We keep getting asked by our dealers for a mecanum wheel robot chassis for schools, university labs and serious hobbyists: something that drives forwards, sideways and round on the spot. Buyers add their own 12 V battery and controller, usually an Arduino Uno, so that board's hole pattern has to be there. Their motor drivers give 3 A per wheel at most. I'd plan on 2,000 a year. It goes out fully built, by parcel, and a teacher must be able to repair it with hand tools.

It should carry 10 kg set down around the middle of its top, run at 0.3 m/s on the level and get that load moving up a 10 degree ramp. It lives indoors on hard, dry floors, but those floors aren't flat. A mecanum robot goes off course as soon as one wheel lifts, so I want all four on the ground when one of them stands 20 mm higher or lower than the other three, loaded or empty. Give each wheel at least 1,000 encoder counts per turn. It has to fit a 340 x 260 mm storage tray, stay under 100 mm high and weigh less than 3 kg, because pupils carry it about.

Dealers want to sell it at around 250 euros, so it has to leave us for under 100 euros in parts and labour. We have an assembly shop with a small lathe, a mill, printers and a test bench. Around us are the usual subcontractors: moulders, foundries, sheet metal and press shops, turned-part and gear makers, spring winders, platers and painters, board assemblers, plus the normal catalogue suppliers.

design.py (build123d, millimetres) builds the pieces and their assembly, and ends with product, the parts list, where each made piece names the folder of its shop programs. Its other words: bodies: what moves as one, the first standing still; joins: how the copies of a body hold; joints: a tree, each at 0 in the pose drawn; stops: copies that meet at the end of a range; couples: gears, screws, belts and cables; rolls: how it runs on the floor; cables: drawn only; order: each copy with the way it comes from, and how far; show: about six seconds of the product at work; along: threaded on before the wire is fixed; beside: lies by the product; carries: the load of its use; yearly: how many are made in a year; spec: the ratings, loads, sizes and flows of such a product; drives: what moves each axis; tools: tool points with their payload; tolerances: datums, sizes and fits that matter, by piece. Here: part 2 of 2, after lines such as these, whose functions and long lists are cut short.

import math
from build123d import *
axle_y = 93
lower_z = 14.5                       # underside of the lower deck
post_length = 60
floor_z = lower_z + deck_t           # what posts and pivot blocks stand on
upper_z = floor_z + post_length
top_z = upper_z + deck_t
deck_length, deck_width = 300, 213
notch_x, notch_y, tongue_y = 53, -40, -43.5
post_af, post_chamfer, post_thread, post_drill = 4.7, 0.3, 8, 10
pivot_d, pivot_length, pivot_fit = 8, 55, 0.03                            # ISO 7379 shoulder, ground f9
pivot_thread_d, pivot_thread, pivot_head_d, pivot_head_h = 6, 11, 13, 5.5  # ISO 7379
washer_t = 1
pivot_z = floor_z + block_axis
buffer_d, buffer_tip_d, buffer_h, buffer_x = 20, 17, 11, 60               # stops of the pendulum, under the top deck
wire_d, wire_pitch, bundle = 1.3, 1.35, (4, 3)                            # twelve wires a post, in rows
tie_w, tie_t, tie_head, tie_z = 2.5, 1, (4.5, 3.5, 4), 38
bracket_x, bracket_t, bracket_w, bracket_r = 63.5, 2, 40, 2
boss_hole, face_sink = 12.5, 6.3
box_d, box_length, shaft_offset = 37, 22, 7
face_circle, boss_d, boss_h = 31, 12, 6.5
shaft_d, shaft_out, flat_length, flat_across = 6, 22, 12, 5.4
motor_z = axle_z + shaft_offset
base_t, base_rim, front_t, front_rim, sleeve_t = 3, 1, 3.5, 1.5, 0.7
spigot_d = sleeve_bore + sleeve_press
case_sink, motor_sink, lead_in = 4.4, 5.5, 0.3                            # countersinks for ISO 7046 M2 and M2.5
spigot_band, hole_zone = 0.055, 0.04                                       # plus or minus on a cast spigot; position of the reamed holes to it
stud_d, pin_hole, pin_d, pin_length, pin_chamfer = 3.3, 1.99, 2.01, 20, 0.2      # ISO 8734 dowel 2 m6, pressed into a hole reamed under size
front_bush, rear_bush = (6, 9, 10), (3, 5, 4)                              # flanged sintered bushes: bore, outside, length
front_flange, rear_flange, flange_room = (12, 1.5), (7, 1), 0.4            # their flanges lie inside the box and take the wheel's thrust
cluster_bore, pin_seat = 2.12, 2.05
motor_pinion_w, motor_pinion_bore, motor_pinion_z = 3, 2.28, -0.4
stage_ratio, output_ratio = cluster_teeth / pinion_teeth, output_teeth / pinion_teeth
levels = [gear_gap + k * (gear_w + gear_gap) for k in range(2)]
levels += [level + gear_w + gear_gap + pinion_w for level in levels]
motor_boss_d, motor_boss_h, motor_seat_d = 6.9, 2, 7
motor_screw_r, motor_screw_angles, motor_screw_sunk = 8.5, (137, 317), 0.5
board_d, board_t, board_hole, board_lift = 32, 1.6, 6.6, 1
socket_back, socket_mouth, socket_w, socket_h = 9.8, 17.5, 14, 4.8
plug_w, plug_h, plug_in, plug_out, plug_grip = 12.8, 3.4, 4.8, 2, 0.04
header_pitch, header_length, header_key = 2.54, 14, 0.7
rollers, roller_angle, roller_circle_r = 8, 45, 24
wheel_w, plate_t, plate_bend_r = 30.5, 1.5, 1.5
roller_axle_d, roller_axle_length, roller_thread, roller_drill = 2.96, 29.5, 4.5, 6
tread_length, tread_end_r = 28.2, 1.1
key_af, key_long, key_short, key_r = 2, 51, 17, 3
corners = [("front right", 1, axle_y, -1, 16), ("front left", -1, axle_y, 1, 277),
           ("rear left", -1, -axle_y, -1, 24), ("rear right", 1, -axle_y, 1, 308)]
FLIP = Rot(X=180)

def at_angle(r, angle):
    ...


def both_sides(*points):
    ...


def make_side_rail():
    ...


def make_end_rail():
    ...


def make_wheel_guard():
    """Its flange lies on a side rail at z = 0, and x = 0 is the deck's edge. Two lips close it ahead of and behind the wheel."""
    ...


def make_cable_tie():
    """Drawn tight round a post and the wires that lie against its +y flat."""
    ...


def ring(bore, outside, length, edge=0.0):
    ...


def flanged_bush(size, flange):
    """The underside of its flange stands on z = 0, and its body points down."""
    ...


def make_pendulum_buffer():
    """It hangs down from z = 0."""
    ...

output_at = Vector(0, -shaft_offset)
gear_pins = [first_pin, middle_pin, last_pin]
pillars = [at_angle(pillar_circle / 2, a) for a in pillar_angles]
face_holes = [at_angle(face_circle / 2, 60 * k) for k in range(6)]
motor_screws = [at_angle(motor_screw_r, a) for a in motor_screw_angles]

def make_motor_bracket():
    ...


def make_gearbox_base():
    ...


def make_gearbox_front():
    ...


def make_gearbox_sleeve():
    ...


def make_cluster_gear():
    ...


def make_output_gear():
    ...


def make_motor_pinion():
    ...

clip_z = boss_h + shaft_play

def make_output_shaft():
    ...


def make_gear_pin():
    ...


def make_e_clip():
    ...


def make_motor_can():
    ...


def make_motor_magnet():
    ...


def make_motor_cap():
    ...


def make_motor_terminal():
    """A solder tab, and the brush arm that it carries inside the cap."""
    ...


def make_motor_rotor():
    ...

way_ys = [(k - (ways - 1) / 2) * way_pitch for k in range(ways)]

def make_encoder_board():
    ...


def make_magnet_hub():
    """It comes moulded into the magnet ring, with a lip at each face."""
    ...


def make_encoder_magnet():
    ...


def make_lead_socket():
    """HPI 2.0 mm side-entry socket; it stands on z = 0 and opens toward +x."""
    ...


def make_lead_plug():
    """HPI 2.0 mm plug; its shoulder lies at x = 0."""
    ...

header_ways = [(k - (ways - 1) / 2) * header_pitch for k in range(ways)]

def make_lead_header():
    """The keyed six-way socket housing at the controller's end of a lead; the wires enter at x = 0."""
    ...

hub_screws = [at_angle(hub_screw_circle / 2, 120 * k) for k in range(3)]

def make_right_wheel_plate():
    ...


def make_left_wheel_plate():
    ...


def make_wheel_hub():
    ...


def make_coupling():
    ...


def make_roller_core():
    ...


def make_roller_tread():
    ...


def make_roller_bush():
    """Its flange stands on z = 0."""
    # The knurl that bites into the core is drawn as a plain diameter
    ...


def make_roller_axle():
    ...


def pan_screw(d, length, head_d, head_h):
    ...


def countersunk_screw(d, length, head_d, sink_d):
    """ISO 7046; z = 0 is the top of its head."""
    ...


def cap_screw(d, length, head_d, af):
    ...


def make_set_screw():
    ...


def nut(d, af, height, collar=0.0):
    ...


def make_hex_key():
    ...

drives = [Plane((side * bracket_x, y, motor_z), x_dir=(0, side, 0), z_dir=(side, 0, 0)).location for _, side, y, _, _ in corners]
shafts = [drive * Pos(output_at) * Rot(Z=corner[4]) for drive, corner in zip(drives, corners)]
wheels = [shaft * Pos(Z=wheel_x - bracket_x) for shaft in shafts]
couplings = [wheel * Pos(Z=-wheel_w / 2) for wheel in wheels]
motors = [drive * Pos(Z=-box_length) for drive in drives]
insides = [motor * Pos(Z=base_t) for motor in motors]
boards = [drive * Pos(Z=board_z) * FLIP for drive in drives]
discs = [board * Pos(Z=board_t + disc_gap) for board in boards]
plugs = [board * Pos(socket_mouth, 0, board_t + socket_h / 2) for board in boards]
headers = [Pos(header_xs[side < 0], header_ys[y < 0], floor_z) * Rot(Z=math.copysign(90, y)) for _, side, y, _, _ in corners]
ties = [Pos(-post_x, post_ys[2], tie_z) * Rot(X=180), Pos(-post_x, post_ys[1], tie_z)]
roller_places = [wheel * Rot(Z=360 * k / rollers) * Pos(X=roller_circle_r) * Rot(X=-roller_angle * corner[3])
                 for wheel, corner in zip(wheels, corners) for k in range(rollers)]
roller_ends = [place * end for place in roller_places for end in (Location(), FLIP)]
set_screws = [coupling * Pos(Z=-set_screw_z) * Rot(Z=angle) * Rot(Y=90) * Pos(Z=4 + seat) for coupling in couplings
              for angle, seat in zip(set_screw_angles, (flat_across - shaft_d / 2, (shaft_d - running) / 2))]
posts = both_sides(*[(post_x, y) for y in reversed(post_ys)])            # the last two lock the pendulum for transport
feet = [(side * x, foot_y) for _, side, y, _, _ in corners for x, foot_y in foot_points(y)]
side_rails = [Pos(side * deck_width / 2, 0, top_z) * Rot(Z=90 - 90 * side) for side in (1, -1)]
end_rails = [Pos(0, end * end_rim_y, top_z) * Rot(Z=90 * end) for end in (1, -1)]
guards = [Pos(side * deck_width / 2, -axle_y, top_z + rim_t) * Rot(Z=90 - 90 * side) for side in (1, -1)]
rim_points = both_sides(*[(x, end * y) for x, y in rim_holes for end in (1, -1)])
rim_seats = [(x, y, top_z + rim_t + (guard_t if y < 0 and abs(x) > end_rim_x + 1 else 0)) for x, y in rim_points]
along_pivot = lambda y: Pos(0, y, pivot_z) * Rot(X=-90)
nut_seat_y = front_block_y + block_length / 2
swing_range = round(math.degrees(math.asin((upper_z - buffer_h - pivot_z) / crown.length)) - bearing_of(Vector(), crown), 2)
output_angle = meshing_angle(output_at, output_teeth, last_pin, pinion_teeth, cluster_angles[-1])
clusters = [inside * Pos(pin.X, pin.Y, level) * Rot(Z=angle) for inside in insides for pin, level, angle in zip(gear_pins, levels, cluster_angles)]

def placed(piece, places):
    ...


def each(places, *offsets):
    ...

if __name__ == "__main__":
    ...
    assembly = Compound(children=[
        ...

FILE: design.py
        along_pivot(nut_seat_y) * ring(6.4, 12, washer_t),  # Pivot washer-1
        along_pivot(nut_seat_y + washer_t) * nut(pivot_thread_d, 10, 5.2, collar=1.8),  # Pivot nut-1
        *placed(make_pendulum_buffer(), [Pos(x, y, upper_z) for x, y in both_sides((buffer_x, -axle_y))]),  # Pendulum buffer
        *placed(make_side_rail(), side_rails),  # Side rail
        *placed(make_end_rail(), end_rails),  # End rail
        *placed(make_wheel_guard(), guards),  # Wheel guard
        *placed(pan_screw(3, 12, 5.6, 2.4), [Pos(*at) for at in rim_seats]),  # Rim screw
        *placed(nut(3, 5.5, 2.4, collar=1.6), [Pos(x, y, upper_z) * FLIP for x, y in rim_points]),  # Rim nut
        *placed(make_motor_bracket(), drives),  # Motor bracket
        *placed(pan_screw(3, 10, 5.6, 2.4), [Pos(x, y, floor_z) for x, y in feet]),  # Bracket screw
        *placed(nut(3, 5.5, 2.4, collar=1.6), [Pos(x, y, lower_z - bracket_t) * FLIP for x, y in feet]),  # Bracket nut
        *placed(countersunk_screw(3, 5, 5.5, face_sink), each(drives, *[Pos(at.X, at.Y, bracket_t) for at in face_holes])),  # Face screw
        *placed(make_gearbox_front(), drives),  # Gearbox front
        *placed(make_gearbox_base(), motors),  # Gearbox base
        *placed(make_gearbox_sleeve(), each(motors, Pos(Z=base_rim))),  # Gearbox sleeve
        *placed(countersunk_screw(2, 10, 3.8, case_sink), each(drives, *[Pos(at) for at in pillars])),  # Case screw
        *placed(make_gear_pin(), each(motors, *[Pos(pin) for pin in gear_pins])),  # Gear pin
        *placed(make_cluster_gear(), clusters),  # Cluster gear
        *placed(make_output_gear(), each(insides, Pos(0, -shaft_offset, levels[3]) * Rot(Z=output_angle))),  # Output gear
        *placed(make_output_shaft(), shafts),  # Output shaft
        *placed(flanged_bush(front_bush, front_flange), each(drives, Pos(0, -shaft_offset, front_flange[1] - front_t) * FLIP)),  # Front bush
        *placed(flanged_bush(rear_bush, rear_flange), each(insides, Pos(output_at))),  # Rear bush
        *placed(make_e_clip(), each(shafts, Pos(Z=clip_z))),  # Shaft clip
        *placed(make_motor_pinion(), each(insides, Pos(Z=motor_pinion_z))),  # Motor pinion
        *placed(countersunk_screw(2.5, 5, 4.7, motor_sink), each(insides, *[Pos(at.X, at.Y, -motor_screw_sunk) for at in motor_screws])),  # Motor screw
        *placed(make_motor_can(), motors),  # Motor can
        *placed(make_motor_magnet(), each(motors, Rot(Z=25), Rot(Z=205))),  # Motor magnet
        *placed(make_motor_cap(), motors),  # Motor cap
        *placed(make_motor_terminal(), each(motors, Rot(Z=90), Rot(Z=270))),  # Motor terminal
        *placed(make_motor_rotor(), motors),  # Motor rotor
        *placed(make_encoder_board(), boards),  # Encoder board
        *placed(make_encoder_magnet(), discs),  # Encoder magnet
        *placed(make_magnet_hub(), discs),  # Magnet hub
        *placed(make_lead_socket(), each(boards, Pos(Z=board_t))),  # Lead socket
        *placed(make_lead_plug(), plugs),  # Lead plug
        *placed(make_lead_header(), headers),  # Lead header
        *placed(make_cable_tie(), ties),  # Cable tie
        *placed(make_coupling(), couplings),  # Coupling
        *placed(make_set_screw(), set_screws),  # Set screw
        *placed(make_wheel_hub(), wheels),  # Wheel hub
        *placed(make_left_wheel_plate(), each(wheels[0::2], Location(), FLIP)),  # Left wheel plate
        *placed(make_right_wheel_plate(), each(wheels[1::2], Location(), FLIP)),  # Right wheel plate
        *placed(cap_screw(2.5, 35, 4.5, key_af), each(wheels, *[Pos(at.X, at.Y, wheel_w / 2) for at in hub_screws])),  # Hub screw
        *placed(make_roller_core(), roller_places),  # Roller core
        *placed(make_roller_tread(), roller_places),  # Roller tread
        *placed(make_roller_axle(), roller_places),  # Roller axle
        *placed(make_roller_bush(), each(roller_ends, Pos(Z=tread_length / 2))),  # Roller bush
        *placed(pan_screw(2, 5, 3.5, 1.3), each(roller_ends, Pos(Z=roller_axle_length / 2 + plate_t))),  # Roller screw
        Pos(185, -95) * Rot(Z=25) * make_hex_key(),  # Hex key-1
    ])


# ======================================================================== product

def xyz(vector):
    return [round(v, 3) + 0.0 for v in vector]


def point(place, *at):
    return xyz((place * Pos(*at)).position if at else place.position)


def way(place, *direction):
    """A direction of a place, +z unless another is given, in the product's frame."""
    return [round(v, 5) + 0.0 for v in (place * Pos(*(direction or (0, 0, 1)))).position - place.position]


def some(name, k, count=1):
    """The copies of a piece that belong to the k-th of several like units."""
    return [f"{name}-{k * count + n + 1}" for n in range(count)]


def one(name, k):
    return f"{name}-{k + 1}"


def made(folder, material, finish):
    return {"folder": folder, "material": material, "finish": finish}


def male(d, pitch, start, length):
    return [{"male": True, "d": d, "pitch": pitch, "from": [0, 0, -start], "to": [0, 0, -length]}]


def female(d, pitch, points, start, end):
    return [{"male": False, "d": d, "pitch": pitch, "from": [x, y, start], "to": [x, y, end]} for x, y, *_ in map(tuple, points)]


BLACK, STEEL, NICKEL = "#232428 paint", "stainless steel", "nickel"
MOTOR = "brushed DC motor 520, 12 V, 10000 rpm, 0.1 A free, 1.2 A stalled, stepped and knurled shaft"
DISC = "encoder magnet disc 14 x 3, 22 poles, 0.65 T, on a press-on hub for a 2.3 shaft"
ANODISED = "#5b5e65 anodised aluminium"
pieces = {
    "Top deck": made("top_deck", "aluminium 6061-T6", BLACK),
    "Lower deck": made("lower_deck", "aluminium 6061-T6", BLACK),
    "Swing plate": made("swing_plate", "aluminium 6061-T6", BLACK),
    "Side rail": made("side_rail", "aluminium 6061-T6", BLACK),
    "End rail": made("end_rail", "aluminium 6061-T6", BLACK),
    "Wheel guard": made("wheel_guard", "aluminium 5052-H32", BLACK),
    "Anchor block": made("anchor_block", "aluminium 6061-T6", ANODISED),
    "Pivot block": made("pivot_block", "aluminium 6061-T6", ANODISED),
    "Pivot spacer": made("pivot_spacer", "brass C360", "brass"),
    "Motor bracket": made("motor_bracket", "structural steel S355", "#1b1c1f paint"),
    "Gearbox base": made("gearbox_base", "zinc", "zinc"),
    "Gearbox front": made("gearbox_front", "zinc", "zinc"),
    "Gearbox sleeve": made("gearbox_sleeve", "steel DC01", "zinc steel"),
    "Cluster gear": made("cluster_gear", "alloy steel 42CrMo4", "steel"),
    "Output gear": made("output_gear", "alloy steel 42CrMo4", "steel"),
    "Output shaft": made("output_shaft", "stainless steel 420", STEEL),
    "Motor pinion": made("motor_pinion", "brass C360", "brass"),
    "Encoder board": made("encoder_board", "FR4", "#17603a plastic"),
    "Coupling": made("coupling", "brass C360", NICKEL),
    "Wheel hub": made("wheel_hub", "PA6", "#e6ddb8 plastic"),
    "Left wheel plate": made("left_wheel_plate", "aluminium 5052-H32", "aluminium"),
    "Right wheel plate": made("right_wheel_plate", "aluminium 5052-H32", "aluminium"),
    "Roller core": made("roller_core", "PA6", "black plastic"),
    "Roller tread": made("roller_tread", "TPE", "black rubber"),
    "Roller axle": made("roller_axle", "stainless steel 304", STEEL),
    "Standoff": {"bought": "brass hexagon standoff M3 x 60, tapped at both ends", "material": "brass", "finish": "brass",
                 "threads": female(3, 0.5, [(0, 0)], 0, post_thread) + female(3, 0.5, [(0, 0)], post_length, post_length - post_thread)},
    "Gear pin": {"bought": "hardened dowel pin ISO 8734, 2 m6 x 20", "material": "bearing steel 100Cr6", "finish": "steel"},
    "Top screw": {"bought": "ISO7045 M3x8", "finish": NICKEL},
    "Bottom screw": {"bought": "ISO7045 M3x8", "finish": NICKEL},
    "Bracket screw": {"bought": "ISO7045 M3x10", "finish": NICKEL},
    "Bracket nut": {"bought": "ISO10511 M3"},
    "Rim screw": {"bought": "ISO7045 M3x12", "finish": NICKEL},
    "Rim nut": {"bought": "ISO10511 M3"},
    "Block screw": {"bought": "ISO7045 M4x8", "finish": NICKEL},
    "Pivot screw": {"bought": "hardened and ground shoulder screw ISO 7379, 8 f9 x 55 with M6", "material": "steel", "finish": "blackened steel",
                    "threads": male(pivot_thread_d, 1, pivot_length, pivot_length + pivot_thread)},
    "Pivot washer": {"bought": "plain washer 6.4 x 12 x 1", "material": "steel", "finish": "blackened steel"},
    "Pivot nut": {"bought": "ISO7040 M6", "finish": "blackened steel"},
    "Hub screw": {"bought": "ISO4762 M2.5x35", "finish": STEEL},
    "Set screw": {"bought": "ISO4026 M4x4", "finish": "blackened steel"},
    "Shaft clip": {"bought": "DIN6799 5"},
    "Face screw": {"bought": "countersunk cross screw ISO 7046 M3 x 5", "material": "steel", "finish": "blackened steel", "threads": male(3, 0.5, 1.65, 5)},
    "Case screw": {"bought": "countersunk cross screw ISO 7046 M2 x 10", "material": "steel", "finish": NICKEL, "threads": male(2, 0.4, 1.2, 10)},
    "Motor screw": {"bought": "countersunk cross screw ISO 7046 M2.5 x 5", "material": "steel", "finish": NICKEL, "threads": male(2.5, 0.45, 1.5, 5)},
    "Roller screw": {"bought": "pan head cross screw JIS B 1111 M2 x 5", "material": "steel", "finish": NICKEL, "threads": male(2, 0.4, 0, 5)},
    "Roller bush": {"bought": "knurled flanged brass bush 3 x 4 x 4", "material": "brass", "finish": "brass"},
    "Front bush": {"bought": "oiled sintered bronze bush 6 x 9 x 10, flange 12 x 1.5", "material": "sintered bronze", "finish": "bronze"},
    "Rear bush": {"bought": "oiled sintered bronze bush 3 x 5 x 4, flange 7 x 1", "material": "sintered bronze", "finish": "bronze"},
    "Pivot bushing": {"bought": "PTFE-lined bronze bush ISO 3547, 8 x 10 x 9.5, flange 15 x 1", "material": "bronze", "finish": "bronze"},
    "Pendulum buffer": {"bought": "self-adhesive polyurethane buffer 20 x 11, 90 Shore A", "material": "TPU", "finish": "black rubber"},
    "Motor can": {"bought": MOTOR, "material": "steel", "finish": "zinc steel", "grams": 20, "threads": female(2.5, 0.45, motor_screws, 0, -2.5)},
    "Motor magnet": {"bought": MOTOR, "material": "ferrite", "finish": "dark grey plastic", "grams": 9},
    "Motor cap": {"bought": MOTOR, "material": "PA6", "finish": "black plastic", "grams": 4},
    "Motor terminal": {"bought": MOTOR, "material": "brass", "finish": "tin", "grams": 0.4},
    "Motor rotor": {"bought": MOTOR, "material": "steel", "finish": "steel", "grams": 38},
    "Encoder magnet": {"bought": DISC, "material": "bonded neodymium", "finish": "black plastic", "grams": 1.8},
    "Magnet hub": {"bought": DISC, "material": "acetal (POM)", "finish": "black plastic", "grams": 0.2},
    "Lead socket": {"bought": "TE HPI 2.0 mm side-entry socket 440055-6, 6 way, 3 A", "material": "PA6", "finish": "white plastic", "grams": 0.5},
    "Lead plug": {"bought": "TE HPI 2.0 mm plug 440129-6, 6 way, 3 A on AWG 24", "material": "PA6", "finish": "white plastic", "grams": 0.4},
    "Lead header": {"bought": "keyed 2.54 mm plug, 6 way, 3 A", "material": "PA6", "finish": "black plastic", "grams": 0.8},
    "Cable tie": {"bought": "nylon cable tie 2.5 x 100", "material": "PA6", "finish": "black plastic", "flexible": True},
    "Flag label": {"bought": "self-adhesive paper label 9 x 80", "material": "paper", "finish": "white paint", "flexible": True},
    "Curled label": {"bought": "self-adhesive paper label 9 x 50", "material": "paper", "finish": "white paint", "flexible": True},
    "Hex key": {"bought": "hex key ISO 2936, 2 mm", "material": "steel", "finish": "blackened steel"},
}

# The nuts have nylon inserts. Every other screw but the four of the transport posts is set with medium threadlocker, which no join lists
# The pivot nut takes 4 N m and clamps the anchor block alone; the shoulder's length leaves the pivot block its end play.
bodies = {"frame": [], "rear axle": ["Swing plate-1", "Pivot block-1", *some("Pivot bushing", 0, 2), *some("Block screw", 1, 4)]}
joins = [[bush, "Pivot block-1", "press"] for bush in some("Pivot bushing", 0, 2)]
joins += [[buffer, "Top deck-1", "glue"] for buffer in some("Pendulum buffer", 0, 2)]
joins += [["Cable tie-1", "Standoff-4", "tie"], ["Cable tie-2", "Standoff-6", "tie"]]
joints, couples, motor_drives, cables, groups = [], [], [], [], []
UP, DOWN, AHEAD, ASTERN = [0, 0, 1], [0, 0, -1], [0, 1, 0], [0, -1, 0]


def put(copies, direction=None, travel=None):
    step = {"put": [copies] if isinstance(copies, str) else copies}
    return {**step, "from": direction, "travel": travel} if direction else step


# The two rear posts lock the pendulum for transport: both screws come out, and the post is drawn out backwards.
screw_turns, post_travel = 18 * 360, 30      # 9 mm: the tips leave the decks too
unlocked = {}
for k, name, tag in ((6, "right post", "Curled label-1"), (7, "left post", "Flag label-1")):
    x, y = posts[k]
    undone = {f"{name} top screw": screw_turns, f"{name} bottom screw": screw_turns}
    bodies |= {name: [one("Standoff", k), tag], f"{name} top screw": [one("Top screw", k)], f"{name} bottom screw": [one("Bottom screw", k)]}
    joins.append([tag, one("Standoff", k), "glue"])
    joints.append({"name": name, "type": "slide", "on": "frame", "moves": name, "at": [x, y, floor_z], "axis": ASTERN, "range": [0, post_travel],
                   "after": undone, "comes_out": True})
    for screw, z, axis in zip(undone, (top_z, lower_z), (UP, DOWN)):
        joints.append({"name": screw, "type": "screw", "on": name, "moves": screw, "at": [x, y, z], "axis": axis, "pitch": 0.5,
                       "range": [0, screw_turns], "comes_out": True})
    unlocked |= {**undone, name: post_travel}
# The pendulum swings until a rear motor bracket meets its buffer; the wheel is then 2 clear of the top deck.
joints.append({"name": "pendulum", "type": "hinge", "on": "frame", "moves": "rear axle", "at": [0, tongue_y, pivot_z], "axis": AHEAD,
               "range": [-swing_range, swing_range], "after": unlocked, "holds_by": "load", "lifted": True})
stops = [{"joint": "pendulum", "at": -swing_range, "between": ["Motor bracket-4", "Pendulum buffer-1"]},
         {"joint": "pendulum", "at": swing_range, "between": ["Motor bracket-3", "Pendulum buffer-2"]}]

for k, (corner, side, y, hand, _) in enumerate(corners):
    carrier, wheel, rotor = "frame" if y > 0 else "rear axle", f"{corner} wheel", f"{corner} rotor"
    out, back, forward = [side, 0, 0], [-side, 0, 0], [-1, 0, 0]      # about "forward" a wheel drives the robot ahead
    plates = some("Right wheel plate" if hand > 0 else "Left wheel plate", k // 2, 2)
    pins, gears = some("Gear pin", k, 3), some("Cluster gear", k, 3)
    disc = [one("Encoder magnet", k), one("Magnet hub", k)]
    motor = [one("Motor can", k), one("Motor cap", k), *some("Motor magnet", k, 2), *some("Motor terminal", k, 2)]
    bodies[carrier] += [*motor, *pins, *some("Bracket screw", k, 4), *some("Bracket nut", k, 4), *some("Face screw", k, 6), *some("Case screw", k, 3),
                        *some("Motor screw", k, 2), *[one(name, k) for name in ("Motor bracket", "Gearbox front", "Gearbox base", "Gearbox sleeve",
                                                                                "Front bush", "Rear bush", "Encoder board", "Lead socket", "Lead plug")]]
    bodies[wheel] = [*[one(name, k) for name in ("Output shaft", "Output gear", "Shaft clip", "Coupling", "Wheel hub")], *plates,
                     *some("Set screw", k, 2), *some("Hub screw", k, 3), *some("Roller axle", k, rollers), *some("Roller screw", k, 2 * rollers)]
    joints.append({"name": wheel, "type": "hinge", "on": carrier, "moves": wheel, "at": point(wheels[k]), "axis": forward})
    # With 10 kg on board a wheel needs 0.3 N m to speed up on a slope of 10 degrees, and slips at about 0.65 N m.
    motor_drives.append({"joint": wheel, "by": [one("Motor can", k), one("Motor rotor", k)], "rated": 0.31, "peak": 0.69, "speed": 570})

    # Gear train, from the wheel back to the motor
    train = [(f"{corner} gear {n + 1}", [gears[n]], clusters[3 * k + n]) for n in (2, 1, 0)]
    train.append((rotor, [one("Motor pinion", k), one("Motor rotor", k), *disc], motors[k]))
    mate, mate_copy, ratio = wheel, one("Output gear", k), output_ratio
    for name, copies, place in train:
        bodies[name] = copies
        joints.append({"name": name, "type": "hinge", "on": carrier, "moves": name, "at": point(place), "axis": forward})
        couples.append({"follows": name, "drive": mate, "ratio": -ratio, "between": [copies[0], mate_copy]})
        mate, mate_copy, ratio = name, copies[0], stage_ratio

    joins += [[pin, one("Gearbox base", k), "press"] for pin in pins]
    joins += [[terminal, one("Encoder board", k), "solder"] for terminal in some("Motor terminal", k, 2)]
    joins += [[one(a, k), one(b, k), how] for a, b, how in (
        ("Rear bush", "Gearbox base", "press"), ("Front bush", "Gearbox front", "press"), ("Output gear", "Output shaft", "press"),
        ("Gearbox sleeve", "Gearbox base", "press"), ("Gearbox sleeve", "Gearbox front", "press"),
        ("Shaft clip", "Output shaft", "snap"), ("Motor pinion", "Motor rotor", "press"), ("Magnet hub", "Motor rotor", "press"),
        ("Lead socket", "Encoder board", "solder"))]
    joins.append([one("Lead plug", k), one("Lead socket", k), "press"])      # a friction lock that a hand pulls apart
    joins.append([one("Lead header", k), "Lower deck-1", "rests"])

    roller_steps = []
    for n in range(k * rollers, (k + 1) * rollers):
        name, place, bushes = f"{corner} roller {n % rollers + 1}", roller_places[n], some("Roller bush", n, 2)
        ends = [way(place), way(place, 0, 0, -1)]
        bodies[name] = [one("Roller tread", n), one("Roller core", n), *bushes]
        joints.append({"name": name, "type": "hinge", "on": wheel, "moves": name, "at": point(place), "axis": way(place)})
        joins += [[one("Roller tread", n), one("Roller core", n), "overmould"], *[[bush, one("Roller core", n), "press"] for bush in bushes]]
        groups.append({"group": name, "steps": [put(one("Roller core", n)), put(one("Roller tread", n), ends[0], 30),
                                                *[put(bush, end, 6) for bush, end in zip(bushes, ends)], put(one("Roller axle", n), ends[0], 32)]})
        # The tabs spring a little over the axle's tapered ends; the two screws are driven at once, against each other
        roller_steps += [put(f"@{name}", way(place, 1, 0, 0), 16), *[put(screw, end, 8) for screw, end in zip(some("Roller screw", n, 2), ends)]]

    groups += [
        {"group": wheel, "steps": [put(one("Coupling", k)), put(plates[1], out, 12), put(one("Wheel hub", k), out, 12), put(plates[0], out, 12),
                                   put(some("Hub screw", k, 3), out, 38), *roller_steps]},
        {"group": f"{corner} motor", "steps": [put([*motor, one("Motor rotor", k)]), put(one("Motor pinion", k), out, 6)]},
        {"group": f"{corner} output", "steps": [put(one("Output shaft", k)), put(one("Output gear", k), out, 32)]},
        {"group": f"{corner} gearbox front", "steps": [put(one("Gearbox front", k)), put(one("Front bush", k), back, 12)]},
        {"group": f"{corner} encoder", "steps": [put(one("Encoder board", k)), put(one("Lead socket", k), back, 6)]},
        # The base lies on a flat anvil, and the dowels are pressed down to it
        {"group": f"{corner} gearmotor", "steps": [
            put(one("Gearbox base", k)), put(one("Rear bush", k), out, 20), put(pins, out, 22), put(f"@{corner} motor", back, 10),
            put(some("Motor screw", k, 2), out, 22), *[put(gear, out, 20) for gear in gears], put(f"@{corner} output", out, 22),
            put(one("Gearbox sleeve", k), out, 45), put(f"@{corner} gearbox front", out, 38), put(some("Case screw", k, 3), out, 12),
            put(one("Shaft clip", k), way(shafts[k], -1, 0, 0), 10), put(f"@{corner} encoder", back, 9), put(disc, back, 5),
            put(one("Lead plug", k), way(drives[k], 1, 0, 0), 7)]},
    ]


def corner_steps(*ks):
    """Brackets, gearmotors and wheels of one axle."""
    steps = []
    for k in ks:
        steps += [put(one("Motor bracket", k), way(drives[k]), 40), put(some("Bracket screw", k, 4), UP, 10), put(some("Bracket nut", k, 4), DOWN, 6)]
    for k in ks:
        corner, side = corners[k][:2]
        steps += [{"put": [f"@{corner} gearmotor"], "path": [[-side * (shaft_out + 0.5), 0, 0], [0, 0, 50]]},
                  put(some("Face screw", k, 6), way(drives[k]), 7), put(f"@{corner} wheel", way(drives[k]), 45),
                  *[put(one("Set screw", n), way(set_screws[n]), 6) for n in (2 * k, 2 * k + 1)]]
    return steps


order = [
    *groups,
    {"group": "pivot block", "steps": [put("Pivot block-1"), put("Pivot bushing-1", AHEAD, 10), put("Pivot bushing-2", ASTERN, 10)]},
    {"group": "rear axle", "steps": [put("Swing plate-1"), put("@pivot block", UP, 25), put(some("Block screw", 1, 4), DOWN, 10), *corner_steps(2, 3)]},
    {"group": "top deck", "steps": [put("Top deck-1"), put(some("Pendulum buffer", 0, 2), DOWN, 5),
                                    put([*some("Side rail", 0, 2), *some("End rail", 0, 2)], UP, 20),
                                    put("Wheel guard-1", [1, 0, 0], 40), put("Wheel guard-2", [-1, 0, 0], 40),
                                    put(some("Rim screw", 0, 12), UP, 12), put(some("Rim nut", 0, 12), DOWN, 8)]},
    put("Lower deck-1"), put("Anchor block-1", UP, 25), put(some("Block screw", 0, 4), DOWN, 10), *corner_steps(0, 1),
    put("@rear axle", ASTERN, 30), put("Pivot spacer-1", UP, 20), put("Pivot screw-1", ASTERN, 70), put("Pivot washer-1", AHEAD, 10), put("Pivot nut-1", AHEAD, 10),
    put(some("Standoff", 0, 6), UP, 10), put(some("Bottom screw", 0, 6), DOWN, 10),
    put(some("Lead header", 0, 4), UP, 10), {"put": some("Cable tie", 0, 2), "in_place": "tied"},
    put("@top deck", UP, 25), put(some("Top screw", 0, 6), UP, 10),
    put(some("Standoff", 3, 2), ASTERN, post_travel), put(some("Bottom screw", 3, 2), DOWN, 10), put(some("Top screw", 3, 2), UP, 10),
    {"put": ["Curled label-1", "Flag label-1"], "in_place": "wound"}, put("Hex key-1", UP, 10),
]

# The chassis is sold without battery and controller; each six-wire lead ends in a keyed plug for the buyer's driver board.
#   Motor rail: 12 V, 12 A at most, from the buyer's fused battery through one 3 A H-bridge a wheel; green (M+) and black (M-), AWG 24.
#     A motor draws 0.1 A free, 0.6 A at rated torque, 1.2 A stalled and up to 2.7 A in a sudden reversal, which plugs, wires and tracks bear.
#     A resettable fuse on each encoder board holds 0.5 A and trips at 1.0 A, to cut off a blocked motor.
#   Sensor rail: 5 V from the controller, 15 mA a motor; red (+5 V) and orange (ground).
#   Encoders: white (A) and yellow (B) to two counter inputs a wheel. There is no brake; the stop is the switch in the buyer's motor rail.
WIRES = ("black", "#d0202a", "white", "#e8c820", "#ee7a20", "#1a9a70")
for k, (corner, side, y, _, _) in enumerate(corners):
    carrier, inward = "frame" if y > 0 else "rear axle", -1 if y > 0 else 1
    x = point(plugs[k])[0]
    for n, colour in enumerate(WIRES):
        # Each lead fills two columns of the bundle in its tie
        column, row = 2 * (side > 0) + n // bundle[1], n % bundle[1]
        tied = point(ties[y < 0], (column - (bundle[0] - 1) / 2) * wire_pitch, post_af / 2 + (row + 0.5) * wire_pitch, 0)
        end = point(headers[k], -1, header_ways[n], header_pitch / 2)
        through = [[carrier, [x, y + side * (socket_mouth + plug_out - 1), motor_z - way_ys[n]], [0, side, 0]]]
        if side == inward:      # the socket faces the middle of the chassis
            through += [[carrier, [x - 3 - 0.8 * n, y + inward * (29 + 1.2 * n), 54 - 1.2 * n], [-0.3, 0.5 * inward, 0.8]]]
        else:                   # it faces the end: the lead turns up, and back over the motor
            through += [[carrier, [x - 6 - 0.8 * n, y + side * (26 + 1.5 * n), 49], [-0.4, 0, 1]],
                        [carrier, [x - 12 - 1.5 * n, y + side * 10, 60], [0, inward, 0]]]
        # The bow in front of the tie is the slack for the pendulum
        through += [["frame", [tied[0] + 18, tied[1] + inward * 2, 62 + wire_pitch * (3 - column)], [-1, 0.3 * inward, 0]],
                    ["frame", [*tied[:2], tie_z + 2 * tie_w], DOWN], ["frame", [*tied[:2], tie_z - tie_w], DOWN],
                    ["frame", [end[0], end[1] - inward * 5, end[2] + 0.3], [0, inward, -0.1]], ["frame", end, [0, inward, 0]]]
        cables.append({"d": wire_d, "finish": f"{colour} plastic", "through": through})


def gearbox_plate(inward, rim, thickness, pin_bore, *seats):
    """The sleeve centres both plates by their spigots: the drill jig holds a plate there, and its pin holes and seats are measured from there."""
    wall = lambda at, d, depth: xyz(at + (d / 2, 0, inward * depth))
    spigot = wall(Vector(), spigot_d, (rim + thickness) / 2)
    bores = [{"at": wall(at, d, base_t / 2), "size": "H7", "position": hole_zone} for at, d in (*[(pin, pin_bore) for pin in gear_pins], *seats)]
    return {"datums": [xyz(at_angle(face_circle / 2, -90)), spigot], "features": [{"at": spigot, "size": [-spigot_band, spigot_band]}, *bores]}


tolerances = {"Gearbox base": gearbox_plate(1, base_rim, base_t, pin_hole, (output_at, rear_bush[1]), (Vector(), motor_seat_d)),
              "Gearbox front": gearbox_plate(-1, front_rim, front_t, pin_seat, (output_at, front_bush[1]))}
wheel_names = [f"{corner[0]} wheel" for corner in corners]

product = {
    "name": "Mecanum wheel robot chassis with pendulum rear axle",
    "yearly": 2000,
    "pieces": pieces, "bodies": bodies, "joins": joins, "joints": joints, "stops": stops, "couples": couples,
    "drives": motor_drives, "cables": cables, "order": order, "tolerances": tolerances,
    "rolls": {"along": AHEAD, "wheels": [[name, *some("Roller tread", k, rollers)] for k, name in enumerate(wheel_names)]},
    "tools": [{"on": "Top deck-1", "at": [0, 0, top_z], "payload_kg": 10}],
    "carries": [{"on": ["Top deck-1"], "newtons": 98}],
    "beside": ["Hex key-1"],
    "show": [
        {"move": {"roll": 250}, "seconds": 1.2},
        {"move": {"roll": 0}, "seconds": 1.2},
        {"move": {joint["name"]: 360 for joint in joints if "roller" in joint["name"]}, "seconds": 0.6},
        {"move": {name: value for name, value in unlocked.items() if "screw" in name}, "seconds": 0.5},
        {"move": {"right post": post_travel, "left post": post_travel}, "seconds": 0.4},
        {"move": {"pendulum": 8}, "seconds": 0.5},
        {"move": {"pendulum": -8}, "seconds": 0.7},
        {"move": {"pendulum": 0}, "seconds": 0.5},
    ],
    "spec": {"grams": 2700, "volts": 12, "size": [deck_length, None, 95]},
}
